Subject: Folding pocket quadcopter with live camera

Hello,

We make and sell small flying toys, and our retailers want a foldable mini FPV quadcopter that goes loose into a coat pocket. We plan 100,000 a year. We have our own moulding hall, tool room and assembly lines. Local suppliers do stamping, turning, die casting, wire forming, rubber, sintering, die cutting, printing and circuit boards.

Folded, it should stay within 80 x 80 x 30 mm, and it must weigh no more than 50 g ready to fly. Folding and unfolding must need no tools. We want 7 minutes in hover, and full lift of at least 1.5 times its weight.

It has to use the 3.7 V, 300 mAh pack that we already sell with a charger: 7 x 20 x 27 mm, 7.5 A at most, with a BT2.0 plug on short leads. Users change it by hand. It also carries our 0.3 MP Wi-Fi camera, a 17 x 12 mm board with an 8 mm square camera head on a flex, looking forward.

It will be flown in living rooms and calm gardens, from 0 to 40 °C, sometimes in damp air, and it will crash every day. It should survive a 1 m fall onto a hard floor. With the craft open, a sideways push of 10 N at any rotor must break nothing; giving way is fine. A blocked rotor must not burn out its motor.

One button on top switches it on. Pressing it must also stop every rotor, even if the software hangs.

Could you send us a design that we can tool up?

Regards,
Product manager, flying toys

The designer's answer:

## What the pocket and the pack decide

Two limits pull against each other. Seven minutes from 300 mAh calls for large, slow rotors, while the pocket allows 80 mm. The pack holds 3.7 V x 0.3 Ah = 1.11 Wh, so 7 minutes leaves about 9.5 W if every drop is used. With a reserve left in the cell, hover may take 8 W.

The mass is 19.4 g of body plastics, 8 g of cell, 5 g of boards and camera, four arms at 3.8 g and four rotors at 1.1 g: 52 g. Each rotor then carries 13 g in hover.

The other load cases are 10 N at a rotor, 36 mm from its pivot (360 N·mm), a stalled motor, and the fall.

## Where the rotors go when it folds

| Choice | Options | Result |
|---|---|---|
| Frame | Rigid | 163 mm over the rotor discs; cannot fit 80 mm |
| | Arms folded flat under the body | Arm and rotor are 16 mm high, which leaves 14 mm for the body; cell and board must lie side by side, and the rotors are exposed |
| | **Arms swung into a gap between two saucers** | 26.7 mm high, rotors mostly covered |
| Rotor | Rigid, 63 mm | Laid along its folded arm it strikes the next corner's post, 13.2 mm from the rotor's axis |
| | Rigid, 19 mm | Clears that post, but needs over three times the ideal power |
| | **Two hinged blades, 63 mm** | Blades fold back over the arm |
| Drive | Motor upright, direct | 1 mm floor, 15 mm can and 6.4 mm hub need 22.4 mm; the gap is 20.7 mm even at the full 30 mm height |
| | **Motor along the arm, geared** | Arm only about 8 mm high over the motor |

The pivots stand on a 49.2 mm square. Each arm swings 135° to lie along one side of the body, all in the same sense, so that they follow each other round.

A core of 32.6 x 30 mm joins the saucers. From below it holds hatch, cell, pad, camera board, flight board and button. That stack sets the height. The gap between the saucer rims is 17.4 mm, and the blade screws pass 0.9 mm under the lid's edge.

## Getting lift from a 6 mm motor

A 63 mm rotor should hover at about 13,900 rpm and need about 0.75 mN·m (estimate, to be tested). The 6 x 15 mm coreless motor gives 0.53 mN·m at 1 A. Driven directly, each would draw 0.75 / 0.53 = 1.4 A at about 2.6 V: 1.8 V over its 1.3 ohm and 0.8 V for the speed. Four would take 1.4 x 2.6 x 4 = 14.6 W, more than the 9.5 W that 7 minutes allow.

A 9-tooth pinion on a 22-tooth crown gear turns the drive through 90° and gives 2.44 : 1. At 1 A and 85 % efficiency the rotor gets 0.53 x 2.44 x 0.85 = 1.1 mN·m. The motor's 41,000 rpm becomes 16,800 rpm, for an estimated 19 g of lift per rotor.

In hover each motor gives 0.75 / (2.44 x 0.85) = 0.36 mN·m, for which it draws 0.36 / 0.53 = 0.68 A at about 2.9 V: 0.9 V over its resistance and 2.0 V for the speed. Four take 0.68 x 2.9 x 4 = 7.9 W, and camera and flight board 1 W more: about 9 W.

The 1.5 mm steel shaft runs in two bronze bushes, one in each arm half. A PTFE washer passes the lift to the upper bush. The hub sits on a D-shaped flat, and the point of a side screw enters a cross hole in the shaft, so lift does not depend on friction.

At full speed a blade pulls on its hinge with 0.16 g x 17 mm x (1,760 rad/s)² = about 8 N. The eye has 3.9 mm² of section there, so it sees about 2 MPa. The same pull straightens the blades.

## A pivot that holds, yields and passes wires

Each arm's sleeve turns on a hollow pin moulded in the base, 6.6 mm across below and 4.6 mm above. A key on the pin ends the swing both ways. Under 10 N at the rotor it carries 360 N·mm / 2.85 mm = 126 N on a flank of 0.9 x 4.8 mm, or 29 MPa. The same torque twists the hollow pin, 4.6 mm outside and 2.7 mm inside, with about 21 MPa of shear. The arm's two side walls, 1.6 x 4.6 mm each beside the lead room, see about 8 MPa.

A spring steel ring under the sleeve drops into notches at both ends. It is bent 0.2 mm when seated and 0.48 mm between notches. I estimate 16 mN·m to leave a notch, against 3 mN·m in flight. A push the other way therefore folds the arm.

The motor leads run in a closed channel round the sleeve, outside the bore, and hang in a loop in the neck that gives the 7 mm drawn out by folding.

## Cell, current and the stop button

The bay is 8.4 mm high over the hatch. A 2 mm soft pad holds the 7 mm cell and leaves room for swelling. The hatch hooks in at the front and snaps behind. The socket hangs on a 35 mm pigtail, so it comes out with the cell, and no plugging force reaches the board if plug and socket are both held.

A stalled motor draws 3.7 V / 1.3 ohm = 2.8 A, and up to 3.2 A from a full cell at 4.2 V, which its 3 A plug has to bear only briefly. The board measures the total current and cuts the motors at 6.5 A, below the pack's 7.5 A, or when 1.2 A more than the throttle explains has flowed for 0.1 s. The button holds the controller in reset, and pull-downs then shut all four motor switches without software.

## Pieces and how they are made

At 100,000 craft a year, and 400,000 of each arm half, moulding suits every shaped plastic piece.

| Pieces | Material | Process | What it asks of the shape |
|---|---|---|---|
| Base | Polycarbonate | Injection moulding | Walls near 1 mm, drafted pins and posts |
| Lid, front caps, hatch, button | ABS | Injection moulding | Walls near 1 mm, drafted posts |
| Arm halves, hubs, top cheeks, blades | PA6 | Injection moulding | Arms split at the motor's axis; one side pin in the hub mould |
| Pinion | Acetal | Injection moulding | Central gate to keep it round |
| Crown gear | PA6 | Injection moulding | Gate on its back, away from the teeth |
| Detent ring | Spring steel | Stamped and formed | 0.18 mm strip |
| Rotor shaft | Stainless steel 420 | Turned, knurled, milled, drilled, hardened, ground | Knurled seat, flat, cross hole |
| Flight board | FR4 | Etched, machine placed | 0.8 mm thick |
| Feet, pads, tape | Foam | Die cut | Flat |
| Band, loose in the box | Silicone rubber | Compression moulding | Plain ring, 60 mm across, 1.5 mm thick, and 15 mm wide, so that it cannot slide off the blades in the 17.4 mm gap |

Motors, bushes, washers, switch, connectors and 38 tapping screws are bought.

## Building and repairing it

1. Press on pinions, gears and bushes; close each arm round its motor with five screws.
2. Lay the camera and flight board into the base.
3. Drop the detent rings and arms over the pins and press in the motor plugs.
4. Add lid and front caps. Four screws rise through the hollow pins and close the body; the feet cover them.
5. Fit the rotors, then cell and hatch, and lay the band in the box.

A blade changes with two screws, which hold the cheek over both blades. An arm needs the feet peeled off and the body opened.

## Check against the brief

| Target | Verdict |
|---|---|
| Folded within 80 x 80 x 30 mm | Met with the band on: about 72 x 66 x 26.7 mm with the blades laid back, but nothing on the craft latches them there, so a loose blade can swing out. A soft rubber band, stretched over the blades in the gap between the saucers, holds them in and makes it 75 x 69 x 26.7 mm |
| 50 g | Missed: 52 g. About 4 g must come out, chiefly of base and lid, which weigh 17 g together; which walls can be thinned or opened without weakening them in a fall has to be worked out. At 48 g hover would take about 8 W, and lift would be 4 x 19 / 48 = 1.6 times the weight |
| Fold without tools | Met: the notch lets go at about 16 / 36 = 0.44 N on a rotor |
| 7 minutes in hover | Missed by estimate, and to be tested: 1.11 Wh / 9 W is 7.4 minutes, about 6.3 with a reserve left in the cell. At 48 g and 8 W it would be about 7.1, too close to promise |
| Lift 1.5 times weight | Missed by estimate, and to be tested: 4 x 19 / 52 = 1.46, so the 4 g must come out |
| Your pack, changed by hand | Met: 27 x 20 x 7 mm lies in 27.8 x 20.3 x 8.4 mm behind a snap hatch, and 6.5 A stays under 7.5 A. Its leads, drawn about 27 mm long, must be checked against yours |
| Your camera, looking forward | Met in place: the 8 mm head looks out through the front wall. The saucers' rims leave it about 26° up and 28° down, and the blades enter from 24° to each side; we must ask you for its angle of view |
| 10 N at a rotor | To be tested: at the open stop the key sees 29 MPa and the pin about 21 MPa of shear; at the folded stop the load also runs round the sleeve past the lead channel. A pin of ABS would yield at 11 N, and at 11 x 0.85 = 9 N by 40 °C. The base is therefore polycarbonate, 60 MPa against 40, which lifts the pin to 11 x 60 / 40 = 16 N, and to about 16 x 0.9 = 14 N at 40 °C; it is dearer and a seventh heavier. The arm's nylon meets the key at the same 29 MPa and bears perhaps 35 when damp at 40 °C, so it must be tested in that state. The sharp corners at the key's root, which these sums leave out, need a radius against cracks from daily crashes |
| 1 m fall | Missed by estimate, and to be tested: 0.51 J on one rotor, held to 16 N, needs 32 mm of travel, and the open stop gives almost none. The arm must be able to swing on past open, held there by the detent alone, until the saucers meet the floor and take the blow; room for key and leads has to be worked out, and the ring's bumps must not catch the fold notch, which comes round 45° past open. A rotor struck from below or end-on gets no relief from this: what gives way there has to be worked out, so drop it that way too |
| 0 to 40 °C, damp | To be tested: nylon swells, so a rib in the upper arm half keeps its grip on the motor. Hover time and lift must also be measured at 0 °C, where the cell gives less |
| Blocked rotor | Missed at low throttle, and to be tested once the cut has been made finer there: at hover a blocked motor adds about (2.9 / 1.3 - 0.68) x 2.9 / 3.7 = 1.2 A, which barely trips it, and below that it would go on heating |
| Button stops all rotors | Met in the circuit, where it also latches the supply on; to be tested |

These weak spots remain:

- The rotors must be turned across their arms and the blades laid back before folding. On the two clockwise rotors the blades then stand about 4 mm out of the gap.
- The hollow pin and the arm's nylon where it meets the key are the pivot's weakest points; by estimate the pin yields at about 16 N, and the nylon, damp and at 40 °C, at 10 x 35 / 29 = 12 N.
- Play of 0.12 mm in a 6.9 mm sleeve lets a rotor move up or down by up to 0.6 mm.
- The gears are greased but not sealed, so sand will wear them. For garden use this stays open: wear has to be tested, and a seal added at the shaft if it is too fast.

## What holds up release

The model that follows does not yet have the arm's swing past open, relief for a rotor struck from below or end-on, the radius at the key's root or the lighter saucers. All of these hold up release, since they change moulds, and so does the finer cut for a blocked rotor; the band, which the model leaves out too, need only be ready for packing.

design.py (build123d, millimetres) builds the pieces and their assembly, and ends with product, the parts list, where each made piece names the folder of its shop programs. Its other words: bodies: what moves as one, the first standing still; joins: how the copies of a body hold; joints: a tree, each at 0 in the pose drawn; holds_by: the pair that keeps a setting, or hand, or load; stops: copies that meet at the end of a range; couples: gears, screws, belts and cables; cables: drawn only; order: each copy with the way it comes from, and how far; show: about six seconds of the product at work; bends: pressed aside as the other moves; limbs: a latch, tab or flap that bends as part of its piece; yearly: how many are made in a year; spec: the ratings, loads, sizes and flows of such a product; turn: leaves its place by turning; drives: what moves each axis; balances: it walks, flies, swims or balances. Part 1 of 2:

FILE: design.py
"""Foldable mini FPV quadcopter: two moulded saucers, four folding arms with geared coreless motors, hinged blades."""
import functools
import math
from collections import namedtuple

from build123d import *


# ---- Frame. The nose points to +y. Corners count anticlockwise from the front right.
WALL = 1
DRAFT = 1
FILLET, BLEND = 0.4, 0.7  # inside corners of lid and base: at the roots of walls, and the corners that those roots run round
SHUT_OFF = 4  # lean of the sides on which a mould's halves close on each other
SEAM = 0.1  # gap between mouldings that lie side by side
SCREW_L, PILOT, CLEAR = 4.5, 0.95, 1.3  # the 1.2 mm tapping screws of body, arms and board
POST = 24.6  # half the square of the four fold axes
POST_R = POST * math.sqrt(2)
CORNERS = (45, 135, 225, 315)
SIDES = ((1, 1), (-1, 1), (-1, -1), (1, -1))
ARM = 36  # fold axis to rotor axis
FOLD = 135
Z_ARM = 10  # seam of the arm halves and axis of the motor
Z_CORE = 13.7  # seam of base and lid, and axis of the camera
Z_LID = 22.1  # lower edge of the lid
Z_TOP = 26.5
DISC_R = 32

# ---- Core between the saucers
CORE_X, CORE_Y, CORE_R = 16.3, 15, 3.4
KINK_FRONT, KINK_SIDE = (12.9, CORE_Y), (CORE_X, 11.6)  # where the flat walls turn toward a post
NECK_W = 5  # across the two walls where they reach a post
NECK_ROOT, NECK_TIP = 20, 22.4  # how far out the lower wall stands where an arm folds in, and on the post's other side, where the leads pass
NECK_LAND = 0.5  # that end is bevelled inside down to this land, so that the leads pass between it and the folded arm
SILL_Z = 6.3  # below this both walls run on to the pedestal
NECK_SLOT_L = 11.5  # from the core to the pedestal
CLIP_L, CLIP_GAP = (1, 2.1), 1.4  # each neck narrows at the core, and keeps the motor leads in its middle
LENS_HOLE = 7.6
AERIAL_Y, AERIAL_HOLE = 2, 1.2
LAMP_WINDOW_W, LAMP_WINDOW_H = 3, 3.7  # for the tail lamp, in the rear wall

# ---- Lid
SWELL = [(DISC_R, 22.95), (28.3, 24.05), (24.2, 24.5), (22.4, 24.15), (20.9, 23.3)]  # radius and height, from the rim to the groove
FIELD_Z = 24.7  # top of the sunk dome
RIDGE = [(3.9, 30, 3.6), (6.3, 7, 45), (12.3, -5.9, 18), (32.5, -17.3, 9.5), (32.5, -32.4, 9), (15.8, -32.4, 12), (9.2, -20.4, 0.3), (0, -23.3, 25)]  # right half: corner and radius
RIDGE_Z, RIDGE_CROWN, RIDGE_EDGE, RIDGE_DRAFT = 26.7, 460, 2.6, 3
LID_WALL = 1.15
NOSE_R, NOSE_SLOPE = 24.3, 35
RING_R, RING_TOP_R, RING_Z = 5.6, 5.1, 25.6  # raised ring on each lobe
REAR_RING, FRONT_RING = (4.2, 3.3), (3.7, 3.4)  # radii of its dish at top and floor
RING_FLOOR = 25.9
POST_D, POST_BORE = 7, 4.7
POST_TOP = RING_FLOOR - WALL
BOSS_D = 2.8  # for the body screws
BUTTON_Y, BUTTON_D, BUTTON_PLAY = -6.3, 7.2, 0.25
BUTTON_CRUSH = 0.08
BUTTON_FLANGE_D, BUTTON_FLANGE_Z = 8.8, RIDGE_Z - LID_WALL - 0.4  # under the lid
RIB_T, LID_RIB_Z = 0.95, 22

# ---- Front caps; x runs outward from the post
CAP = [(7.3, 0), (6.2, 4), (3.1, 6.9), (-1.6, 9), (-6.9, 10), (-12.9, 0)]  # tip, flank, corner and heel
CAP_CROWN = [(23.1, -9.5, 17.6, 13.2), (24.7, -5.2, 12, 10.2), (RING_FLOOR, 0, 5.2, 5.2)]  # height, centre and half axes

# ---- Base
Z_RIM = 4.7
DISH = [(DISC_R, 3.4), (28.3, 2.2), (23.6, 1.6), (21.6, 2.2), (19.6, 3.4)]  # underside, from the rim to the groove
DOME_Z = 1.3
LOBE_R, LOBE_IN, LOBE_FLAT, LOBE_Z = 9, 1.5, 6, 2.4
FOOT_BOSS_D, FOOT_BOSS_Z = 9.8, 1.1
FOOT_D, FOOT_T = 6.2, 2
PEDESTAL_D, Z_PEDESTAL = 8, 6.45
CREST_W, CREST_STEP, CREST_FALL = 0.9, 0.45, 0.9  # the pedestal's top falls away on both sides of a crest, so that the detent ring can bend
PIN_D, PIN_TOP, PIN_BORE, PIN_DRAFT = 4.6, 20.4, 2.5, 0.6  # hollow fold pin
JOURNAL_D, JOURNAL_TOP, FOLD_PLAY = 6.6, 7.7, 0.06  # the sleeve runs all round on this journal and on the pin above the key
KEY_SPAN, KEY_TOP = 70, 12.7  # stop key on the journal, with flanks of 0.9 x 4.8: 10 N at the rotor press one with 29 MPa
BASE_RIB_Z = 5.6
Z_ROOF, ROOF_Y = Z_CORE - WALL, 8.6  # roof of the battery bay, 8.4 over the hatch for a cell that swells to 7.9, and its front edge
Z_LEDGE = DISH[-1][1] + WALL
BAY_RIB_X, BAY_RIB_Y, BAY_RIB_REAR = 13.9, (-7.5, 2.5), (8, -13.6)
LIP_W, LIP_Z = 10, 9.8  # hangs in front of the cell, and keeps it off the connector
SHELF_X, SHELF_Y, Z_SHELF = 4.4, 11.9, 6.1  # two ribs on which the battery connector is stowed

# ---- Hatch
HATCH_X, HATCH_Y, HATCH_R, HATCH_BOW = CORE_X - WALL, CORE_Y - WALL, CORE_R - WALL, 2.6
VENT_L, VENT_W, VENT_Y = 12, 1.4, (7, -2.5, -10.5)
TONGUE_W, TONGUE_L = 7, 1.7  # hooks over the ledge
LATCH_W, LATCH_TAB_W, LATCH_T, LATCH_TOP = 7.4, 4.6, 1.1, 10.5
LATCH_Y, LATCH_GAP, LATCH_END, BARB = -15.4, 1.4, -22.6, 0.6
LATCH_FLOOR = DOME_Z + 1.1
Z_CELL = 4.3

# ---- Arm; x runs from the fold axis to the rotor, z from the seam
ARM_W, ARM_SIDE = 8, 2.3
SLEEVE_D, SLEEVE_UP, SLEEVE_DOWN = 8.2, Z_CORE - Z_ARM, 3.2  # the detent ring holds the sleeve up against its post
BLEND_UP, BLEND_DOWN, BLEND_END = 7.5, 5, 1.5  # where the arm's sides begin and end their rise to the ends of the sleeve
FLARE_X = 23
HUMP_R, HUMP_ROOT_R, HUMP_NECK_R = 3.95, 3.5, 3.1
POD_R = 5.5
POD_TOP = [(POD_R - 0.1, ARM_SIDE), (2.4, 3.5), (2.3, 4.5)]
POD_BOTTOM = [(POD_R - 0.1, ARM_SIDE), (4.2, 3.5), (2.5, 3.75), (2.4, 4.7), (1.75, 4.7), (1.65, 4.5)]
POD_ROOM_R, POD_FLOOR, POD_CEILING, BUSH_Z = 4.1, 2.8, 1.85, 2.65
TUNNEL_R, CHAMBER_R, CHAMBER_X = 2, 2.4, 4.4  # rooms for pinion and leads
ROOT_LUG_UP, POD_LUG_UP = 3.6, 2.7
LUG_D = 2.7  # leaves the least wall that fills round a screw hole
ROOT_LUGS = [(11.7, 4.5), (11.7, -4.5)]
POD_LUGS = [(30.2, 3.3), (30.2, -3.3), (ARM + 5.8, 0)]
LUG_DOWN = 2
PEGS, PEG_D, PEG_LUG_D, PEG_H = [(21.8, 4.5), (21.8, -4.5)], 0.9, 2.2, 1.4
WINDOW_X, WINDOW_W = (15.6, 25.2), 1.8
SLASH_X, SLASH_DX, SLASH_Y, SLASH_L, SLASH_W = 20.4, 1.9, 1.35, 2.15, 0.65
ROOT_VENTS, ROOT_VENT_L, ROOT_VENT_W = [(7, 0), (8.2, 1.8), (8.2, -1.8)], 2.2, 0.9
LEAD_D = 0.6  # motor leads, 28 AWG, finely stranded
LEAD_WAY_R, LEAD_WAY_W, LEAD_MOUTH = 3.15, 0.7, (108, 145)  # closed channel in the sleeve's seam, and its mouth toward the neck
DETENT_D, DETENT_BORE, DETENT_CORNER, DETENT_T = 8.4, 6.7, 2.2, 0.18  # the bore is a square with round corners
DETENT_TAB_W, DETENT_TAB_R, DETENT_FILLET = 1.2, 2.4, 0.45
BUMP_H, BUMP_SLOPE, BUMP_BEND, BUMP_PRELOAD = 0.65, 40, 4 * DETENT_T, 0.2
NOTCH_DEEP = Z_PEDESTAL + DETENT_T + BUMP_H - BUMP_PRELOAD - (Z_ARM - SLEEVE_DOWN)  # how far a bump enters the sleeve: 0.28

# ---- Rotor drive
MOTOR_D, MOTOR_L, MOTOR_SHAFT, MOTOR_E, MOTOR_NOSE, MOTOR_X = 6, 15, 0.8, 4.5, 2.2, 26.6
MODULE, PINION_TEETH, CROWN_TEETH, SHIFT, PRESSURE, BACKLASH = 0.3, 9, 22, 0.3, 20, 0.2  # lift holds the crown up against its washer; it may stand 0.12 higher before the backlash is gone
RATIO = CROWN_TEETH / PINION_TEETH
PINION_X, PINION_L, PINION_FACE, PINION_HUB = 27.4, 6, 2, 2.1
CROWN_IN, CROWN_OUT, CROWN_TIP, CROWN_ROOT, CROWN_BACK = 3.2, 3.85, 1.29, 1.9, 2.55  # radii, and depths under the motor axis
CROWN_RIM, CROWN_HUB_D, CROWN_HUB_UP = 3.9, 3.2, 2.43
GATE_AT, GATE_D, GATE_ROOM = 2.3, 0.7, 0.55  # the crown is gated on its back; a groove in the pod's floor leaves that much room under the scar
SHAFT_D, SHAFT_SEAT_D, SHAFT_DOWN, SHAFT_UP = 1.5, 1.6, 4.1, 8.9
SHAFT_SEAT, FLAT_AT, CROSS_HOLE = (-2, 1.8), 0.5, 0.8
BUSH_D, BUSH_BORE, BUSH_L = 3, 1.53, 1.2
WASHER_D, WASHER_T = 3, 0.2
MOTOR_SQUEEZE = 0.08  # the arm screws close the cradle by this much on the can
CRADLE_RIB_W, CRADLE_RIB_H, CRADLE_RIB_SPAN = 1.2, 0.12, 150
PINION_CRUSH, BUSH_CRUSH = 0.05, 0.08  # pressed into many-sided holes, whose flats crush into the corners without stretching the hub

# ---- Rotor
HINGE = 4.7  # rotor axis to each blade hinge
HUB_W, Z_HUB, Z_CHEEK = 7, 15.4, 19.05
Z_FLAT = Z_HUB + WALL  # the shaft's flat and the hub's D-bore run from here to the top
HUB_SHIFT = 0.1  # cheeks and hinges stand this far off the shaft, away from the side screw, which the spinning blades then balance
STEM_D, STEM_Z, COLLAR_D = 3, 14.8, 3.6
GUSSET_R, GUSSET_T, HINGE_RING_H = 2.7, 0.7, 0.3  # under the hub
HINGE_BOSS_D, BLADE_PILOT, BLADE_CLEAR, EYE_D, EYE_BORE, EYE_PLAY = 2.8, 1.1, 1.5, 4.5, 2.95, 0.08
Z_SET, SET_L, SET_BOSS_W = 17.7, 3, 2.4  # side screw: its head seats, and its point enters the shaft's cross hole as far as the axis
CHEEK_RIM_W, CHEEK_RIM_H, TROUGH_W, CHEEK_HOLE = 4.4, 0.7, 2.9, 1
BLADE_PLAN = [(0.3, 1.95), (2.4, 2.4), (25.7, 1.3, 4), (26.7, -5.2, 1), (7.1, -6.5), (1.6, -2.1), (0.3, -1.95)]  # from the hinge; the leading edge is at +y
BLADE_ROWS = [(0, 2.9, 18.3, -7.3, 15.8, 1.1), (7, 2.5, 18.5, -6.8, 15.6, 0.85), (17, 2, 18.6, -6.1, 16.5, 0.75), (27, 1.5, 18.8, -5.4, 17.8, 0.7)]  # x, leading y and z, trailing y and z, thickness
BLADE_EDGE, BLADE_CAMBER = 0.4, 0.45
BLADE_LEAD, BLADE_LAG = 108, 92  # both blades take the lag at which one of them meets the side screw
HUB_ANGLES = (-46, 221, 138, 219)
BLADE_ANGLES = ((2, 2), (0, 1), (-3, 0), (3, 10))
SPIN = (1, -1, 1, -1)  # 1: anticlockwise from above

# ---- Electrics
CELL_L, CELL_W, CELL_T, CELL_HEAD, CELL_Y = 27, 20, 7, 2, -3.3
PAD_L, PAD_W, PAD_T = 20, 14, 2
CELL_LEAD_D, CELL_PITCH = 1.2, 2  # 24 AWG
Z_BOARD, BOARD_T = 17.8, 0.8
BOARD_X, BOARD_Y, BOARD_CORNER, BOARD_NOTCH = 14.7, 13.4, 1.9, (4.4, 10.4)
BOARD_SCREWS, BOARD_PEGS = [(7.3, 6.9), (-8.5, -11.2)], [(-7.3, 6.9), (8.5, -11.2)]
BOARD_HOLE, BOARD_BOSS_D, BOARD_PEG_D = 1.4, 2.8, 1.2
MOTOR_SOCKET, MOTOR_PITCH = (11.6, 5.2), 1.2  # the front right one
PIGTAIL, WIFI_SOCKET, BAROMETER, RADIO_AERIAL = (7.4, 11), (3.2, -9.7), (-4.4, 1.2), (-7, 11.6)
SWITCH_W, SWITCH_H, SWITCH_BODY_H, PLUNGER_D, SWITCH_TRAVEL = 6, 7, 3.5, 3.5, 0.25
WIFI_L, WIFI_W, WIFI_T, WIFI_Y = 17, 12, 0.8, -1
TAPE_L, TAPE_W, TAPE_T = 15, 10, 0.5
CAMERA_W, CAMERA_T, HOLDER_D, BARREL_D, LENS_D = 8, 2.6, 7.5, 4.6, 1.8
BAROMETER_L, BAROMETER_W, BAROMETER_H = 2.5, 2, 0.95
FOAM_W, FOAM_T, FOAM_R, FOAM_RIB = 5, 4, 1, 1.2
Z_DECK = Z_ROOF + WALL
Z_PARTS = Z_BOARD + BOARD_T
Z_WIFI = Z_DECK + TAPE_T

Via = namedtuple("Via", "x y")
LOW = (Align.CENTER, Align.CENTER, Align.MIN)
HIGH = (Align.CENTER, Align.CENTER, Align.MAX)


def polar(radius, angle):
    return radius * math.cos(math.radians(angle)), radius * math.sin(math.radians(angle))


def outline(points, plane=Plane.XY):
    """A closed sketch through points: (x, y) is a corner, (x, y, r) a rounded one, Via(x, y) lies on an arc between its neighbours."""
    path = []
    if sum(a[0] * b[1] - a[1] * b[0] for a, b in zip(points, [*points[1:], points[0]])) < 0:
        points = points[::-1]
    for before, point, after in zip([points[-1], *points], points, [*points[1:], points[0]]):
        if len(point) == 2:
            path.append(point)
            continue
        corner = Vector(point[:2])
        back, on = ((Vector(p[:2]) - corner).normalized() for p in (before, after))
        half = math.radians(back.get_angle(on)) / 2
        middle = corner + (back + on).normalized() * point[2] * (1 / math.sin(half) - 1)
        start, end = (corner + way * point[2] / math.tan(half) for way in (back, on))
        path += [(start.X, start.Y), Via(middle.X, middle.Y), (end.X, end.Y)]
    with BuildSketch(plane) as sketch:
        with BuildLine():
            for before, point, after in zip([path[-1], *path], path, [*path[1:], path[0]]):
                if isinstance(point, Via):
                    ThreePointArc(before, tuple(point), after)
                elif not isinstance(after, Via):
                    Line(point, after)
        make_face()
    return sketch.sketch.face()


def inside(points, inset):
    """Rounded corners that run anticlockwise, moved inward by inset."""
    moved = []
    for before, point, after in zip([points[-1], *points], points, [*points[1:], points[0]]):
        come, go = (Vector(point[:2]) - Vector(before[:2])).normalized(), (Vector(after[:2]) - Vector(point[:2])).normalized()
        spot = Vector(point[:2]) + Vector(-come.Y - go.Y, come.X + go.X) * inset / (1 + come.dot(go))
        moved.append((spot.X, spot.Y, point[2] - math.copysign(inset, come.cross(go).Z)))
    return moved


def turned(points, blends=()):
    """A solid of revolution about z from a profile of (radius, height) points; blends: (point, radius) for corners beside arcs."""
    with BuildPart() as part:
        with BuildSketch(Plane.XZ) as profile:
            add(outline(points))
            for point, radius in blends:
                fillet(profile.vertices().sort_by_distance(point)[0], radius)
        revolve(axis=Axis.Z)
    return part.part


def room_beside(room, walls, rounded):
    """What the walls leave of a room, with a fillet at their roots; rounded says of a root's middle whether it gets one."""
    with BuildPart() as rest:
        add(room)
        add(walls, mode=Mode.SUBTRACT)
        fillet([edge for edge in rest.edges(Select.NEW) if rounded(edge @ 0.5)], FILLET)
    return rest.part


def lean(height, draft=DRAFT):
    return height * math.tan(math.radians(draft))


def corner(k):
    """The fold axis of corner k on the floor, with x along the open arm."""
    return Rot(0, 0, CORNERS[k]) * Pos(POST_R, 0, 0)


def neck_end(side, inset=0.0):
    """Where a neck wall of the front right corner meets its post; side 1 is the front wall, -1 the side wall."""
    spot = (corner(0) * Pos(-1.9, side * (NECK_W / 2 - inset), 0)).position
    return spot.X, spot.Y


def in_neck(along, across=0.0):
    """A place in the front right neck: along its middle from the core, and across it toward the front wall."""
    start = (Vector(KINK_FRONT) + Vector(KINK_SIDE)) / 2
    way = (Vector(neck_end(0)) - start).normalized()
    place = start + way * along + Vector(-way.Y, way.X) * across
    return place.X, place.Y


def quarters(points):
    """A closed outline from its front right quarter, given from the side to the front."""
    half = [*points, *[(-p[0], *p[1:]) for p in reversed(points)]]
    return [*half, *[(-p[0], -p[1], *p[2:]) for p in half]]


# ---------------------------------------------------------------- lid
@functools.cache
def lid_disc(inset):
    """The lid's saucer, or the room under it at that depth."""
    rim, flank, crest, slope, groove = [(r + 0.3 * inset * (i > 2), z - inset) for i, (r, z) in enumerate(SWELL)]
    floor = Z_LID - 2 * inset
    return turned([(0, floor), (rim[0], floor), rim, Via(*flank), crest, Via(*slope), groove, Via(groove[0] / 2, FIELD_Z - inset - (FIELD_Z - SWELL[-1][1]) / 4), (0, FIELD_Z - inset)],
                  [] if inset else [(groove, FILLET)])


@functools.cache
def lid_ridge(inset):
    """The Y-shaped ridge with its two rear lobes, or the room under it."""
    plan = outline(inside([*[(-x, y, r) for x, y, r in RIDGE[:-1]], *RIDGE[::-1]], inset), Plane.XY.offset(Z_LID - inset))
    nose, foot = NOSE_R - 1.3 * inset, SWELL[2][1] + 0.2
    with BuildPart() as ridge:
        extrude(plan, amount=7, taper=RIDGE_DRAFT)
        with Locations((0, BUTTON_Y / 2, RIDGE_Z - RIDGE_CROWN)):
            Sphere(RIDGE_CROWN - inset, rotation=(90, 0, 0), mode=Mode.INTERSECT)
        fillet(ridge.faces().filter_by(GeomType.SPHERE).edges(), RIDGE_EDGE - inset)
        end = outline([(nose, Z_CORE), (nose, foot), (nose - lean(4, NOSE_SLOPE), foot + 4), (40, foot + 4), (40, Z_CORE)], Plane.XZ)
        revolve(end.rotate(Axis.Z, 60), Axis.Z, 60, mode=Mode.SUBTRACT)
    return ridge.part


def lobe_ring(dish):
    """The raised ring on a lobe; dish: the radii of its hollow at top and floor."""
    under = RING_FLOOR - 1.5
    return turned([(0, under), (RING_R, under), (RING_R, RING_Z + 0.2), (RING_TOP_R, Z_TOP, 0.3), (dish[0], Z_TOP, 0.3), (dish[1], RING_FLOOR), (0, RING_FLOOR)])


def screw_boss():
    """Hangs in a post down to the fold pin, and takes the body screw."""
    top, r, pilot = POST_TOP + 0.3, BOSS_D / 2, PILOT / 2
    return turned([(pilot + 0.15, PIN_TOP), (r, PIN_TOP), (r + lean(top - PIN_TOP, PIN_DRAFT), top), (0, top), (0, POST_TOP), (pilot, POST_TOP), (pilot, PIN_TOP + 0.3)])


def post_bore(top):
    r = POST_BORE / 2
    return turned([(0, Z_CORE - 1), (r + 0.25, Z_CORE - 1), (r + 0.25, Z_CORE), (r - 0.04, Z_CORE + 0.4), (r - 0.04 - lean(top - Z_CORE, PIN_DRAFT), top), (0, top)])


def cap_plan(grow, z):
    tip, shoulder, flank, side, end, heel = CAP
    plan = outline([flank, Via(*tip), (flank[0], -flank[1]), Via(side[0], -side[1]), (end[0], -end[1]), Via(*heel), end, Via(*side)], Plane.XY.offset(z))
    if grow:
        plan = Face(plan.outer_wire().offset_2d(grow, kind=Kind.INTERSECTION))
    return plan if plan.normal_at().Z > 0 else -plan


def core_plan(inset, z):
    """The core with its four necks, as far as the posts."""
    side, front = (KINK_SIDE[0] - inset, KINK_SIDE[1] + 0.3 * inset), (KINK_FRONT[0] + 0.45 * inset, KINK_FRONT[1] - inset)
    return outline(quarters([side, neck_end(-1, inset), neck_end(1, inset), front]), Plane.XY.offset(z))


def frame_plan(inset, z, post_d, mode=Mode.ADD):
    """The core with its necks and posts, or the room inside it, with rounded corners."""
    with BuildSketch(Plane.XY.offset(z)) as plan:
        add(core_plan(inset, 0))
        with PolarLocations(POST_R, len(CORNERS), CORNERS[0]):
            Circle(post_d / 2, mode=mode)
        fillet([v for v in plan.vertices() if math.hypot(v.X, v.Y) < POST_R], BLEND)
    return plan.sketch.face()


@functools.cache
def lid_frame():
    """The upper half of the core wall with its necks and posts."""
    high = Z_TOP - Z_CORE
    with BuildPart() as frame:
        extrude(-frame_plan(-lean(high, PIN_DRAFT), Z_TOP, POST_D + 2 * lean(Z_TOP - Z_LID, PIN_DRAFT)), amount=high, taper=PIN_DRAFT)
        extrude(frame_plan(LID_WALL, Z_CORE, POST_D - 2 * lean(Z_LID - Z_CORE, PIN_DRAFT), Mode.SUBTRACT), amount=high, taper=PIN_DRAFT, mode=Mode.SUBTRACT)
    return frame.part


@functools.cache
def make_lid():
    with BuildPart() as lid:
        add(lid_disc(0))
        add(lid_ridge(0))
        with Locations(corner(2), corner(3)):
            add(lobe_ring(REAR_RING))
        with Locations((0, 0, Z_LID)):
            Cylinder(SWELL[2][0], WALL, align=HIGH)  # the fillets at the walls' roots reach below the rim
        add(lid_walls())
        add(room_beside(lid_disc(LID_WALL), lid_frame(), lambda at: at.Z > Z_LID and math.hypot(at.X, at.Y) < SWELL[-1][0]), mode=Mode.SUBTRACT)
        add(room_beside(lid_ridge(LID_WALL), lid_frame(), lambda at: at.Z > Z_LID - 1), mode=Mode.SUBTRACT)
        add(lid_ribs())
        for k in (0, 1):  # the front caps sit in cut-outs, on the neck walls
            extrude(corner(k) * cap_plan(SEAM, Z_LID), amount=6, mode=Mode.SUBTRACT)
        with Locations(corner(0), corner(1)):
            add(turned([(0, Z_LID), (POST_D / 2, Z_LID), (POST_D / 2 - 0.05, POST_TOP), (0, POST_TOP)]))
            add(post_bore(POST_TOP + 1), mode=Mode.SUBTRACT)
        with Locations(corner(2), corner(3)):
            add(post_bore(POST_TOP), mode=Mode.SUBTRACT)
            add(screw_boss())
        with Locations((0, BUTTON_Y, Z_LID)):
            Cone(BUTTON_D / 2 + BUTTON_PLAY - lean(4, PIN_DRAFT), BUTTON_D / 2 + BUTTON_PLAY + lean(4, PIN_DRAFT), 8, align=LOW, mode=Mode.SUBTRACT)
        with Locations(Location((0, CORE_Y, Z_CORE), (90, 0, 0))):
            Cylinder(LENS_HOLE / 2, 4, mode=Mode.SUBTRACT)
        add(wall_notch(AERIAL_HOLE, AERIAL_HOLE).moved(Location((CORE_X, AERIAL_Y, Z_CORE), (0, 0, 90))), mode=Mode.SUBTRACT)
        add(wall_notch(LAMP_WINDOW_W, LAMP_WINDOW_H).moved(Pos(0, -CORE_Y, Z_CORE)), mode=Mode.SUBTRACT)
    return lid.part


def wall_notch(width, height):
    """An arched opening that rises from the seam, through a wall along x."""
    r, spring = width / 2, height - width / 2
    with BuildPart() as notch:
        extrude(outline([(r + lean(spring), 0), (r, spring), Via(0, height), (-r, spring), (-r - lean(spring), 0)], Plane.XZ), amount=2, both=True)
    return notch.part


@functools.cache
def lid_walls():
    """The frame, trimmed to the inside of the lid."""
    with BuildPart() as walls:
        add(lid_frame())
        extrude(box_plan(CAMERA_W / 2 + 0.3, HATCH_Y - 1, HATCH_Y + 0.05, 0, 0, Z_CORE), amount=CAMERA_W / 2 + 0.2, taper=PIN_DRAFT, mode=Mode.SUBTRACT)  # seat of the camera
        add(lid_core(), mode=Mode.INTERSECT)
    return walls.part


@functools.cache
def lid_ribs():
    with BuildPart() as ribs:
        for angle, wall in ((0, CORE_X), (90, CORE_Y), (180, CORE_X), (270, CORE_Y)):
            rib = outline([(wall - 0.4, LID_RIB_Z), (wall + 0.6, LID_RIB_Z), (DISC_R - 3.5, Z_LID + 0.8), (DISC_R - 3.5, Z_TOP), (wall - 0.4, Z_TOP)], Plane.XZ)
            extrude(rib.rotate(Axis.Z, angle), amount=LID_WALL / 2, both=True)
        with BuildSketch(Plane.XY.offset(Z_PARTS + FOAM_T)):  # the barometer's foam is stuck under these
            with Locations(BAROMETER):
                with GridLocations(FOAM_W / 2, 0, 2, 1):
                    Rectangle(FOAM_RIB, FOAM_W)
        extrude(amount=Z_TOP - Z_PARTS - FOAM_T, taper=-PIN_DRAFT)
        add(lid_core(), mode=Mode.INTERSECT)
    return ribs.part


@functools.cache
def lid_core():
    """All that lies under the middle of the lid's wall."""
    with BuildPart() as room:
        with Locations((0, 0, Z_LID)):
            Box(100, 100, 30, align=HIGH)
        add(lid_disc(WALL / 2))
        add(lid_ridge(WALL / 2))
    return room.part


@functools.cache
def cap_body(inset):
    with BuildPart() as cap:
        for z, x, along, across in CAP_CROWN:
            with BuildSketch(Plane.XY.offset(z - inset)):
                with Locations((x, 0)):
                    Ellipse(along - 0.45 * inset, across - 0.3 * inset)
        loft()
        extrude(cap.faces().sort_by(Axis.Z)[0], amount=4, dir=(0, 0, -1))
        extrude(cap_plan(-inset, Z_LID - inset), amount=8, mode=Mode.INTERSECT)
    return cap.part


@functools.cache
def make_front_cap():
    with BuildPart() as cap:
        add(cap_body(0))
        add(lobe_ring(FRONT_RING))
        add(cap_body(WALL), mode=Mode.SUBTRACT)
        add(screw_boss())
    return cap.part


@functools.cache
def make_button():
    top, r, socket = Z_PARTS + SWITCH_H + WALL, BUTTON_D / 2, (PLUNGER_D - BUTTON_CRUSH) / 2
    seat, flange = top - WALL, BUTTON_FLANGE_Z
    with BuildPart() as button:  # translucent, lit from below; pressed on the plunger by eight flats, and kept by its flange under the lid
        add(turned([(0, top), (r - 0.25, top), (r - 0.03, top - 0.2), (r, flange), (BUTTON_FLANGE_D / 2, flange), (BUTTON_FLANGE_D / 2, flange - WALL), (socket + WALL + 0.2, flange - WALL),
                    (socket + WALL + 0.15, seat - 2), (socket + 0.3, seat - 2), (socket - 0.1, seat - 1.6), (0, seat - 1.6)]))
        with BuildSketch(Plane.XY.offset(seat)):
            RegularPolygon(socket, 8, major_radius=False)
        extrude(amount=-2, mode=Mode.SUBTRACT)
    return button.part


# ---------------------------------------------------------------- base and hatch
@functools.cache
def base_dish(inset):
    """The lower saucer, or the room above it at that depth."""
    rim, flank, crest, slope, groove = [(r + 0.3 * inset * (i > 2), z + inset) for i, (r, z) in enumerate(DISH)]
    top = Z_CORE if inset else Z_RIM
    edge = (DISC_R - inset, rim[1] - 0.3 * inset)
    return turned([(0, top), (edge[0], top), edge, Via(*flank), crest, Via(*slope), groove, Via(groove[0] / 2, DOME_Z + inset + (DISH[-1][1] - DOME_Z) / 4), (0, DOME_Z + inset)],
                  [(groove, FILLET), *[(point, BLEND) for point in (edge, crest) if inset == WALL]])


@functools.cache
def base_lobe(inset):
    top, r = Z_CORE if inset else Z_RIM, LOBE_R - inset
    edge, floor = DISH[0][1] + 0.1 + 0.7 * inset, LOBE_Z + inset
    with BuildPart() as lobe:
        with Locations((-LOBE_IN, 0, 0)):
            add(turned([(0, top), (r, top), (r, edge), Via((r + LOBE_FLAT) / 2, floor + 0.3 * (edge - floor)), (LOBE_FLAT, floor), (0, floor)],
                       [((r, edge), BLEND), ((LOBE_FLAT, floor), LOBE_FLAT / 2)] if inset == WALL else []))
    return lobe.part


def hatch_plan(gap, z):
    x, y = HATCH_X - gap, HATCH_Y - gap
    end = x - HATCH_R - 0.4
    return outline([(x, -y, HATCH_R - gap), (x, y, HATCH_R - gap), (end, y), Via(0, y - HATCH_BOW), (-end, y), (-x, y, HATCH_R - gap), (-x, -y, HATCH_R - gap)], Plane.XY.offset(z))


def box_plan(x, y0, y1, r0, r1, z):
    """A rectangle, 2 x wide, with radius r0 at its corners at y0 and r1 at those at y1."""
    return outline([(px, py, r) if r else (px, py) for px, py, r in ((x, y0, r0), (x, y1, r1), (-x, y1, r1), (-x, y0, r0))], Plane.XY.offset(z))


@functools.cache
def bay_room():
    """The battery bay, open below."""
    with BuildPart() as bay:
        extrude(box_plan(HATCH_X - lean(Z_ROOF - Z_LEDGE, PIN_DRAFT), -HATCH_Y + lean(Z_ROOF - Z_LEDGE, PIN_DRAFT), ROOF_Y + 0.5, HATCH_R - 0.1, 0, Z_ROOF), amount=-(Z_ROOF - Z_LEDGE), taper=-PIN_DRAFT)
        fillet(bay.edges().group_by(Axis.Z)[-1].sort_by(Axis.Y)[:-1], FILLET)
        extrude(hatch_plan(0, Z_LEDGE), amount=-5)
    return bay.part


def latch_window():
    """The latch passes through the floor here, behind the core."""
    back = LATCH_Y - 2 * LATCH_T - LATCH_GAP - SEAM
    wide, narrow = LATCH_W / 2 + 0.2, LATCH_TAB_W / 2 + 0.2
    half = [(wide, -HATCH_Y + 0.5), (wide, back), (narrow, back), (narrow, LATCH_END - 0.3)]
    return outline([*half, *[(-x, y) for x, y in reversed(half)]])


def pin_room():
    """The recess for the foot and the way of the body screw"""
    seat, r = PIN_TOP - WALL, PIN_BORE / 2
    return turned([(0, 0), (FOOT_D / 2 + 0.1, 0), (FOOT_D / 2 + 0.1, FOOT_T), (2.2, FOOT_T), (2.1, Z_PEDESTAL - 2.1), (r + lean(seat - Z_PEDESTAL + 1.4, PIN_DRAFT), Z_PEDESTAL - 1.4),
                   (r, seat), (CLEAR / 2, seat), (CLEAR / 2, PIN_TOP), (0, PIN_TOP)])


def drafted(diameter, z):
    """The radius at height z of the pin or the journal, which have that diameter where they meet."""
    return diameter / 2 - lean(z - JOURNAL_TOP, PIN_DRAFT)


def key_sector(first, last, radius):
    """The stop key between those angles, or the way that it sweeps"""
    middle, inner = (first + last) / 2, PIN_D / 2 - 0.5
    return outline([polar(inner, first), polar(radius, first), Via(*polar(radius, middle)), polar(radius, last), polar(inner, last), Via(*polar(inner, middle))], Plane.XY.offset(JOURNAL_TOP))


def detent_window(play=0.0):
    """The hole of the detent ring, with its two tabs. It leaves the ring wide at bumps and tabs and narrow between them, so that it bends evenly"""
    half, tab = DETENT_BORE / 2, DETENT_TAB_W / 2 + play
    return outline(quarters([(half, half, DETENT_CORNER), (tab, half, DETENT_FILLET), (tab, DETENT_TAB_R - play, DETENT_T)]))


def fold_pin():
    foot, r, low = FOOT_BOSS_D / 2, PEDESTAL_D / 2, Z_PEDESTAL - CREST_FALL
    top = drafted(PIN_D, PIN_TOP)
    with BuildPart() as pin:
        add(turned([(0, FOOT_BOSS_Z), (foot - 0.1, FOOT_BOSS_Z, 0.7), (foot, LOBE_Z + 0.3), (r + lean(Z_PEDESTAL - LOBE_Z - 0.3, PIN_DRAFT), LOBE_Z + 0.3), (r, Z_PEDESTAL), (0, Z_PEDESTAL)]))
        for side in (1, -1):
            extrude(outline([(side * CREST_W / 2, Z_PEDESTAL), (side * (CREST_W / 2 + 0.1), Z_PEDESTAL - CREST_STEP), (side * (r + 0.1), low), (side * (r + 0.1), Z_PEDESTAL)], Plane.XZ), amount=foot, both=True, mode=Mode.SUBTRACT)
        add(turned([(0, low), (drafted(JOURNAL_D, low), low), (JOURNAL_D / 2, JOURNAL_TOP), (PIN_D / 2, JOURNAL_TOP), (top, PIN_TOP - 0.4), (top - 0.3, PIN_TOP), (0, PIN_TOP)]))
        extrude(key_sector(-KEY_SPAN, 0, JOURNAL_D / 2), amount=KEY_TOP - JOURNAL_TOP, taper=PIN_DRAFT)
        with BuildSketch(Plane.XY.offset(JOURNAL_TOP)):  # grooves in which the tabs of the detent ring are free to dip
            Circle(DETENT_BORE / 2 + 0.1)
            add(detent_window(0.02), mode=Mode.SUBTRACT)
        extrude(amount=Z_PEDESTAL - CREST_STEP - JOURNAL_TOP, mode=Mode.SUBTRACT)
    return pin.part


@functools.cache
def base_core():
    """All that lies over the middle of the base's floor."""
    with BuildPart() as room:
        with Locations((0, 0, Z_RIM)):
            Box(100, 100, 35, align=LOW)
        add(base_dish(WALL / 2))
        with Locations(*[corner(k) for k in range(4)]):
            add(base_lobe(WALL / 2))
    return room.part


def neck_slot():
    """The room between the walls of the front right neck, which narrows to the clip at the core"""
    clip, wall = CLIP_GAP / 2, NECK_W / 2 - WALL
    half = [(CLIP_L[0], clip, 0.65), (CLIP_L[1], clip, 1), (CLIP_L[1] + 0.7, wall - 0.08, 1), (NECK_SLOT_L, wall, 1)]
    return [(*in_neck(along, side * across), r) for side, points in ((-1, half), (1, half[::-1])) for along, across, r in points]


@functools.cache
def base_frame():
    """The lower half of the core with its necks and pedestals, all as high as the seam."""
    high = Z_CORE - FOOT_BOSS_Z
    with BuildPart() as frame:
        extrude(frame_plan(-lean(high, PIN_DRAFT), FOOT_BOSS_Z, PEDESTAL_D + 2 * lean(Z_PEDESTAL - FOOT_BOSS_Z, PIN_DRAFT)), amount=high, taper=PIN_DRAFT)
        for sx, sy in SIDES:
            extrude(-outline([(sx * x, sy * y, r) for x, y, r in neck_slot()], Plane.XY.offset(Z_CORE)), amount=high, taper=PIN_DRAFT, mode=Mode.SUBTRACT)
    return frame.part


def neck_gaps():
    """Where the neck walls stop at their sills, for the folding arms and the leads."""
    with BuildPart() as gaps:
        for sx, sy in SIDES:
            for side, kink in ((1, KINK_FRONT), (-1, KINK_SIDE)):
                start, way = Vector(kink), Vector(neck_end(side)) - Vector(kink)
                out = (side + 1) // 2
                root, middle = side == sx * sy, NECK_W / 2 + 0.3
                end = start + way * ((NECK_ROOT if root else NECK_TIP) - kink[out]) / tuple(way)[out]
                inward = Vector(way.Y, -way.X).normalized() * side
                inner = [(end, middle)] if root else [(end - way.normalized() * (middle - NECK_LAND), middle), (end, NECK_LAND)]
                gap = [p + inward * across for p, across in ((end, -POST_D / 2), (end + way, -POST_D / 2), (end + way, middle), *inner)]
                extrude(-outline([(sx * p.X, sy * p.Y) for p in gap], Plane.XY.offset(Z_CORE)), amount=Z_CORE - SILL_Z, taper=PIN_DRAFT)
    return gaps.part


def base_ribs():
    with BuildPart() as ribs:
        for angle, wall in ((0, CORE_X), (90, CORE_Y), (180, CORE_X)):
            rib = outline([(wall - 0.4, BASE_RIB_Z), (wall + 0.6, BASE_RIB_Z), (DISC_R - 1.6, Z_RIM - 0.3), (DISC_R - 1.6, 1), (wall - 0.4, 1)], Plane.XZ)
            extrude(rib.rotate(Axis.Z, angle), amount=RIB_T / 2, both=True)
        add(base_core(), mode=Mode.INTERSECT)
    return ribs.part


def scoop():
    """The flat hollow in the dome ahead of the hatch."""
    r, end = DISH[-1][0] - 0.3, HATCH_X - HATCH_R - 0.4
    with BuildPart() as hollow:
        extrude(outline([(end, HATCH_Y), Via(0, r), (-end, HATCH_Y), Via(0, HATCH_Y - HATCH_BOW - 1)]), amount=DISH[-1][1] - 0.1)
    return hollow.part


@functools.cache
def make_base():
    corners = [corner(k) for k in range(4)]
    with BuildPart() as base:
        add(base_dish(0))
        with Locations(*corners):
            add(base_lobe(0))
        extrude(frame_plan(-WALL, Z_RIM, PEDESTAL_D + 2 * WALL), amount=Z_CORE - Z_RIM)  # the rooms of saucer and lobes carve the frame from this
        for room in (base_dish(WALL), *[at * base_lobe(WALL) for at in corners]):
            add(room_beside(room, base_frame(), lambda at: at.Z < Z_CORE - WALL), mode=Mode.SUBTRACT)
        with Locations(*[at * Pos(0, 0, Z_PEDESTAL - CREST_FALL - 0.1) for at in corners]):
            Cylinder(DETENT_D / 2 + 0.1, Z_CORE, align=LOW, mode=Mode.SUBTRACT)
        add(neck_gaps(), mode=Mode.SUBTRACT)
        add(base_ribs())
        with Locations(Pos(0, 0, DISH[-1][1] - 0.1)):
            Cylinder(DISH[-1][0] - 0.4, WALL, arc_size=90, rotation=(0, 0, 45), align=None)
        add(scoop(), mode=Mode.SUBTRACT)
        with Locations(*corners):
            add(fold_pin())
            add(pin_room(), mode=Mode.SUBTRACT)
        extrude(box_plan(HATCH_X, ROOF_Y, HATCH_Y, 0, HATCH_R, Z_DECK), amount=Z_LEDGE - Z_DECK, taper=PIN_DRAFT, mode=Mode.SUBTRACT)
        add(bay_room(), mode=Mode.SUBTRACT)
        with BuildSketch(Plane.XY.offset(Z_CELL + 0.05)):  # ribs that place the cell and stop the hatch
            with Locations(*[(side * (BAY_RIB_X + 0.9), y) for y in BAY_RIB_Y for side in (1, -1)]):
                Rectangle(1.8, RIB_T)
            with Locations(*[(side * BAY_RIB_REAR[0], BAY_RIB_REAR[1] - 0.4) for side in (1, -1)]):
                Rectangle(RIB_T, 0.8)
        extrude(amount=Z_ROOF + 0.3 - Z_CELL, taper=-PIN_DRAFT)
        lip = CELL_Y + CELL_W / 2 + 0.1
        extrude(box_plan(LIP_W / 2, lip, lip + WALL, 0, 0, LIP_Z), amount=Z_ROOF + 0.3 - LIP_Z, taper=-PIN_DRAFT)
        for side in (1, -1):
            extrude(Pos(side * SHELF_X, 0, 0) * box_plan(RIB_T / 2, SHELF_Y, HATCH_Y + 0.3, 0, 0, Z_SHELF), amount=Z_LEDGE - 0.3 - Z_SHELF, taper=-PIN_DRAFT)
        extrude(latch_window(), amount=Z_LEDGE + 0.1, mode=Mode.SUBTRACT)
        r = BOARD_BOSS_D / 2
        boss = turned([(0, Z_DECK - 0.2), (r + 0.07, Z_DECK - 0.2), (r, Z_BOARD), (0, Z_BOARD)])
        with Locations(*BOARD_SCREWS, *BOARD_PEGS):
            add(boss)
        with Locations(*[(x, y, Z_BOARD) for x, y in BOARD_SCREWS]):
            Cylinder(PILOT / 2, SCREW_L - BOARD_T + 0.5, align=HIGH, mode=Mode.SUBTRACT)
        with Locations(*[(x, y, Z_BOARD) for x, y in BOARD_PEGS]):
            Cone(BOARD_PEG_D / 2 + 0.05, BOARD_PEG_D / 2 - 0.1, 1.4, align=LOW)
        with Locations(Location((0, CORE_Y, Z_CORE), (90, 0, 0))):
            Cylinder(LENS_HOLE / 2, 4, mode=Mode.SUBTRACT)
    return base.part


def latch_sides():
    """The latch narrows toward its loop, where the core shuts on the blade that forms its gap."""
    half, foot, top = LATCH_W / 2, LATCH_FLOOR - LATCH_T, LATCH_TOP + 1
    narrow = half - lean(top - foot, SHUT_OFF)
    with BuildPart() as sides:
        extrude(outline([(-half, 0), (half, 0), (half, foot), (narrow, top), (-narrow, top), (-half, foot)], Plane.XZ), amount=-LATCH_END + 2)
    return sides.part


def latch_loop():
    """The U-shaped spring of the latch."""
    first, second = LATCH_Y - LATCH_T, LATCH_Y - LATCH_T - LATCH_GAP
    back, middle, bend = second - LATCH_T, first - LATCH_GAP / 2, LATCH_TOP - LATCH_T - LATCH_GAP / 2
    slant, floor, root = lean(bend, PIN_DRAFT), LATCH_FLOOR, 0.6 - HATCH_Y
    spring = [(root, floor), (first, floor, 0.5), (first - slant, bend), Via(middle, bend + LATCH_GAP / 2 - slant), (second + slant, bend), (second, floor - LATCH_T), (back, floor - LATCH_T),
              (back + slant, bend), Via(middle, LATCH_TOP - slant), (LATCH_Y - slant, bend), (LATCH_Y, floor + LATCH_T), (root, floor + LATCH_T)]
    barb = outline([(back + 0.2, Z_LEDGE), (back - SEAM - BARB, Z_LEDGE), (back - SEAM - BARB, Z_LEDGE + 0.3), (back + 0.2, Z_LEDGE + 1.5)], Plane.YZ)
    with BuildPart() as latch:
        extrude(outline(spring, Plane.YZ), amount=LATCH_W / 2, both=True)
        for side in (1, -1):
            extrude(Pos(side * (LATCH_W + LATCH_TAB_W + 0.4) / 4, 0, 0) * barb, amount=(LATCH_W - LATCH_TAB_W - 0.4) / 4, both=True)
        add(latch_sides(), mode=Mode.INTERSECT)
        tab = [(back + 0.3, floor - LATCH_T), (back + 0.3, floor), (LATCH_END, floor), (LATCH_END, floor - 1.6), (LATCH_END + LATCH_T, floor - 1.6), (LATCH_END + 1.4, floor - LATCH_T)]
        extrude(outline(tab, Plane.YZ), amount=LATCH_TAB_W / 2, both=True)
    return latch.part


@functools.cache
def make_hatch():
    front, hook = HATCH_Y - HATCH_BOW - SEAM, Z_LEDGE + 0.05
    with BuildPart() as hatch:
        add(base_dish(0))
        add(base_dish(WALL), mode=Mode.SUBTRACT)
        with BuildPart() as ribs:  # carry the cell
            with Locations(*[(0, y, Z_CELL) for y in BAY_RIB_Y]):
                Box(2 * HATCH_X + 1, WALL, 4, align=HIGH)
            extrude(box_plan(TONGUE_W / 2, front - WALL, front + 1, 0, 0, hook), amount=-4, taper=-SHUT_OFF)
            add(base_dish(WALL / 2), mode=Mode.INTERSECT)
        extrude(hatch_plan(SEAM, hook), amount=-hook, taper=PIN_DRAFT, mode=Mode.INTERSECT)
        tongue = [(front - WALL, hook), (front + TONGUE_L, hook), (front + TONGUE_L, hook + 0.8), (front + 1, hook + LATCH_T), (front - WALL, hook + LATCH_T, 0.6)]
        extrude(outline(tongue, Plane.YZ), amount=TONGUE_W / 2, both=True)
        add(latch_loop())
        with BuildSketch():
            with Locations(*[(0, y) for y in VENT_Y]):
                SlotOverall(VENT_L, VENT_W)
        extrude(amount=Z_LEDGE, taper=PIN_DRAFT, mode=Mode.SUBTRACT)
    return hatch.part


def make_foot():
    with BuildPart() as foot:
        Cylinder(FOOT_D / 2, FOOT_T, align=LOW)
    return foot.part


# ---------------------------------------------------------------- arm
def along_arm(points):
    """Half a solid of revolution about the motor's axis, above the seam, from (x, radius) points."""
    with BuildPart() as part:
        revolve(outline([(points[0][0], 0), *points, (points[-1][0], 0)]), Axis.X, 180)
    return part.part


def arm_plan():
    """The arm's sides, which flare into the pod."""
    half, reach = ARM_W / 2, ARM - FLARE_X
    radius = (reach ** 2 + half ** 2 - POD_R ** 2) / (2 * (POD_R - half))
    turn = math.degrees(math.atan2(reach, half + radius))
    middle, end = [(FLARE_X + polar(radius, a - 90)[0], half + radius + polar(radius, a - 90)[1]) for a in (turn / 2, turn)]
    return outline([(0, -half), (FLARE_X, -half), Via(middle[0], -middle[1]), (end[0], -end[1]), Via(ARM + POD_R, 0), end, Via(*middle), (FLARE_X, half), (0, half)])


@functools.cache
def arm_room(rim):
    """The rooms of one half, above the seam: leads, motor cradle, pinion and gear"""
    rear, front, grip = MOTOR_X - MOTOR_L - 0.05, MOTOR_X + 0.05, (MOTOR_D - MOTOR_SQUEEZE) / 2
    with BuildPart() as room:
        add(along_arm([(CHAMBER_X, CHAMBER_R - 0.3), (CHAMBER_X + 0.8, CHAMBER_R), (rear, CHAMBER_R), (rear, grip), (front, grip), (front, TUNNEL_R), (ARM - 2.2, TUNNEL_R)]))
        r = BUSH_D / 2 + 0.1
        with Locations((ARM, 0, 0)):
            add(turned([(0, 0), (POD_ROOM_R + 0.05, 0), (POD_ROOM_R, rim - 0.15), (POD_ROOM_R - 0.15, rim), (r + 0.1, POD_FLOOR), (r - 0.2, POD_FLOOR + 0.3), (0, POD_FLOOR + 0.3)]))
        with BuildSketch():
            with Locations((ARM, 0)):
                RegularPolygon((BUSH_D - BUSH_CRUSH) / 2, 8, major_radius=False)
        extrude(amount=BUSH_Z + BUSH_L)
    return room.part


def cradle_rib():
    """A crescent across the upper cradle, midway between the screws. The upper half springs over it, and keeps the can from turning when the nylon is damp and warm"""
    grip, end = (MOTOR_D - MOTOR_SQUEEZE) / 2, 90 - CRADLE_RIB_SPAN / 2
    return outline([polar(grip, end), Via(0, grip + CRADLE_RIB_H), polar(grip, 180 - end), Via(0, grip - CRADLE_RIB_H)], Plane.YZ.offset(SLASH_X))


def gate_groove():
    """In the lower pod's floor, under the path of the crown gear's gate scar"""
    inner, outer, floor = GATE_AT - GATE_D / 2 - 0.05, GATE_AT + GATE_D / 2 + 0.05, CROWN_BACK + GATE_ROOM
    return Pos(ARM, 0, 0) * turned([(inner - 0.05, POD_FLOOR), (outer + 0.5, POD_FLOOR), (outer, floor), (inner, floor)])

def arm_shell(sleeve, blend, pod, root_lug, pod_lug):
    """What both halves share, built above the seam."""
    with BuildPart() as arm:
        extrude(arm_plan(), amount=sleeve, taper=2)
        rise = sleeve - 0.15 - ARM_SIDE
        side = [(0, 0), (ARM + POD_R, 0), (ARM + POD_R, ARM_SIDE), (blend, ARM_SIDE), Via((blend + BLEND_END) / 2, ARM_SIDE + rise / 4), (BLEND_END, ARM_SIDE + rise), (0, ARM_SIDE + rise)]
        extrude(outline(side, Plane.XZ), amount=POD_R + 1, both=True, mode=Mode.INTERSECT)
        add(along_arm([(SLEEVE_D / 2 - 0.15, HUMP_ROOT_R - 0.5), (CHAMBER_X + 0.3, HUMP_ROOT_R), (MOTOR_X - MOTOR_L - 1, HUMP_R), (MOTOR_X + 0.3, HUMP_R), (MOTOR_X + 1, HUMP_NECK_R), (ARM - 2, HUMP_NECK_R)]))
        Cone(SLEEVE_D / 2, SLEEVE_D / 2 - lean(sleeve), sleeve, align=LOW)
        with Locations((ARM, 0, 0)):
            add(turned([(0, 1), (pod[0][0] - 0.1, 1), (pod[0][0] - 0.1, pod[0][1]), *pod[1:], (0, pod[-1][1])]))
        for places, diameter, height in ((ROOT_LUGS, LUG_D, root_lug), (POD_LUGS, LUG_D, pod_lug), (PEGS, PEG_LUG_D, PEG_H + 0.2)):
            with Locations(*places):
                Cone(diameter / 2, diameter / 2 - lean(height), height, align=LOW)
        with BuildSketch(Plane.XY.offset(5)):
            with Locations(*ROOT_VENTS):
                RectangleRounded(ROOT_VENT_L + 0.1, ROOT_VENT_W + 0.1, 0.4)
        extrude(amount=-5, taper=DRAFT, mode=Mode.SUBTRACT)
        with Locations((ARM, 0, 0)):
            Cylinder(SHAFT_D / 2 + 0.2, 6, align=LOW, mode=Mode.SUBTRACT)
    return arm.part


@functools.cache
def sleeve_room():
    """The bore of both halves, z from the seam. It follows the draft of journal and pin, and the key's way ends the fold at both ends"""
    mouth, step, top = Z_ARM - SLEEVE_DOWN, JOURNAL_TOP + 0.15, Z_ARM + SLEEVE_UP
    wide, narrow = JOURNAL_D + 2 * FOLD_PLAY, PIN_D + 2 * FOLD_PLAY
    with BuildPart() as room:
        add(turned([(0, mouth), (drafted(wide, mouth), mouth), (drafted(wide, step), step), (drafted(narrow, step) + 0.15, step), (drafted(narrow, step + 0.15), step + 0.15), (drafted(narrow, top), top), (0, top)]))
        extrude(key_sector(-KEY_SPAN - FOLD, 0, wide / 2 - 0.01), amount=KEY_TOP + 0.15 - JOURNAL_TOP, taper=PIN_DRAFT)
    return Pos(0, 0, -Z_ARM) * room.part


@functools.cache
def lead_way():
    """Takes both leads, one above the other, from the lead room round the bore and out at the back of the sleeve. Each half has half its height"""
    inner, outer, out = LEAD_WAY_R - LEAD_WAY_W / 2, LEAD_WAY_R + LEAD_WAY_W / 2, SLEEVE_D / 2 + 0.2
    near, far = LEAD_MOUTH
    with BuildPart() as way:
        extrude(outline([(CHAMBER_X + 1, 0.3), (CHAMBER_X + 1, 1.7), polar(outer, 48), Via(*polar(outer, 75)), polar(outer, near - 8), (*polar(outer + 0.05, near + 6), 0.3), polar(out, near), Via(*polar(out, (near + far) / 2)), polar(out, far),
                         polar(inner, near - 3), Via(*polar(inner, 75)), polar(inner, 45), (CHAMBER_X - 1, 0.9)]), amount=LEAD_WAY_W, both=True)
    return way.part


@functools.cache
def make_upper_arm():
    with BuildPart() as arm:
        add(arm_shell(SLEEVE_UP, BLEND_UP, POD_TOP, ROOT_LUG_UP, POD_LUG_UP))
        add(arm_room(POD_CEILING), mode=Mode.SUBTRACT)
        extrude(cradle_rib(), amount=CRADLE_RIB_W / 2, both=True)
        add(sleeve_room(), mode=Mode.SUBTRACT)
        add(lead_way(), mode=Mode.SUBTRACT)
        with Locations(*[(x, 0, ARM_SIDE - 0.9) for x in WINDOW_X]):
            Box(WINDOW_W, MOTOR_D - 0.2, 4, align=LOW, mode=Mode.SUBTRACT)
        with BuildSketch(Plane.XY.offset(5)):
            for sx in (1, -1):
                for sy in (1, -1):
                    with Locations((SLASH_X + sx * SLASH_DX, sy * SLASH_Y)):
                        Rectangle(SLASH_L, SLASH_W, rotation=45 * sx * sy)
        extrude(amount=-4, taper=DRAFT, mode=Mode.SUBTRACT)
        with Locations(*ROOT_LUGS):
            Cylinder(PILOT / 2, ROOT_LUG_UP - 0.6, align=LOW, mode=Mode.SUBTRACT)
        with Locations(*POD_LUGS):
            Cone(PILOT / 2 - 0.01, PILOT / 2 + 0.02, 4, align=LOW, mode=Mode.SUBTRACT)
        with Locations(*PEGS):
            Cylinder(PEG_D / 2 + 0.03, PEG_H + 0.2, align=LOW, mode=Mode.SUBTRACT)
    return arm.part


@functools.cache
def make_lower_arm():
    """Built seam down like the upper half; it is turned over about x in the arm."""
    with BuildPart() as arm:
        add(arm_shell(SLEEVE_DOWN, BLEND_DOWN, POD_BOTTOM, LUG_DOWN, LUG_DOWN))
        rib = outline([(2, 2), (POD_R - 0.5, 2), (POD_R - 0.5, ARM_SIDE + 0.5), (2, POD_BOTTOM[-1][1] - 0.3)], Plane.XZ)
        for angle in (50, 110, -50, -110):
            extrude(Pos(ARM, 0, 0) * rib.rotate(Axis.Z, angle), amount=RIB_T / 2, both=True)
        add(arm_room(POD_FLOOR), mode=Mode.SUBTRACT)
        add(gate_groove(), mode=Mode.SUBTRACT)
        with Locations(Rot(180, 0, 0)):
            add(sleeve_room(), mode=Mode.SUBTRACT)
            add(lead_way(), mode=Mode.SUBTRACT)
        slope, crest, floor = math.radians(BUMP_SLOPE), BUMP_BEND + DETENT_T, SLEEVE_DOWN - NOTCH_DEEP - 0.07  # a bump seats on both flanks of its notch, clear of the floor
        apex = SLEEVE_DOWN - NOTCH_DEEP - crest * (1 / math.cos(slope) - 1)
        notch = outline([(side * (z - apex) / math.tan(slope), z) for side, z in ((-1, SLEEVE_DOWN + 0.3), (-1, floor), (1, floor), (1, SLEEVE_DOWN + 0.3))], Plane.YZ)
        for angle in (0, FOLD):
            extrude(notch.rotate(Axis.Z, angle), amount=DETENT_D / 2 + 0.1, both=True, mode=Mode.SUBTRACT)
        with Locations(*[(x, y, LUG_DOWN) for x, y in ROOT_LUGS + POD_LUGS]):
            Cone(LUG_D / 2 - 0.06, LUG_D / 2, 3, align=LOW, mode=Mode.SUBTRACT)
        with Locations(*ROOT_LUGS, *POD_LUGS):
            Cylinder(CLEAR / 2, 4, align=LOW, mode=Mode.SUBTRACT)
        with Locations(*PEGS):
            add(turned([(0, 0), (PEG_D / 2, 0), (PEG_D / 2, 0.25 - PEG_H), (PEG_D / 2 - 0.15, -PEG_H), (0, -PEG_H)]))
    return arm.part


def bump_flank():
    """The straight length of each flank of the detent ring's ridge, and half the ridge's width at its foot."""
    slope, bends = math.radians(BUMP_SLOPE), 2 * BUMP_BEND + DETENT_T
    straight = (BUMP_H - bends * (1 - math.cos(slope))) / math.sin(slope)
    return straight, bends * math.sin(slope) + straight * math.cos(slope)


def bump_face(z, foot, crest):
    """One face of that ridge, from +y to -y: it leaves the ring at height z, and turns with those radii."""
    half = bump_flank()[1]
    at_foot = [(half - polar(foot, 90 - a)[0], z + foot - polar(foot, 90 - a)[1]) for a in (0, BUMP_SLOPE / 2, BUMP_SLOPE)]
    at_crest = (polar(crest, 90 - BUMP_SLOPE)[0], z + BUMP_H - crest + polar(crest, 90 - BUMP_SLOPE)[1])
    right = [(DETENT_D, z), at_foot[0], Via(*at_foot[1]), at_foot[2], at_crest]
    return [*right, Via(0, z + BUMP_H), *[Via(-p[0], p[1]) if isinstance(p, Via) else (-p[0], p[1]) for p in reversed(right)]]


@functools.cache
def make_detent_disc():
    """A steel spring ring of 10 N/mm, keyed to the pin by two tabs. It lies loose on the pedestal's crest, free to twist, and the ridge across it makes two bumps that share the load.
    Seated it is bent 0.2 and presses with 2 N; the arm leaves its notches at about 16 mN m, against 3 in flight,
    and falls back into them from 10 degrees. Between the notches it is bent 0.48"""
    inner, outer = BUMP_BEND, BUMP_BEND + DETENT_T
    with BuildPart() as disc:
        with BuildSketch():
            Circle(DETENT_D / 2)
            add(detent_window(), mode=Mode.SUBTRACT)
        extrude(amount=BUMP_H + 2 * DETENT_T)
        extrude(outline([*bump_face(0, outer, inner), *reversed(bump_face(DETENT_T, inner, outer))], Plane.YZ), amount=DETENT_D, both=True, mode=Mode.INTERSECT)
    return disc.part


# ---------------------------------------------------------------- rotor drive
def involute(angle):
    return math.tan(angle) - angle


def pinion_tooth(radius):
    """Half the angle that a pinion tooth takes at that radius, and the pressure angle there."""
    pitch, pressure = MODULE * PINION_TEETH / 2, math.radians(PRESSURE)
    there = math.acos(min(pitch * math.cos(pressure) / radius, 1))
    return MODULE * (math.pi / 2 + 2 * SHIFT * math.tan(pressure)) / (2 * pitch) + involute(pressure) - involute(there), there
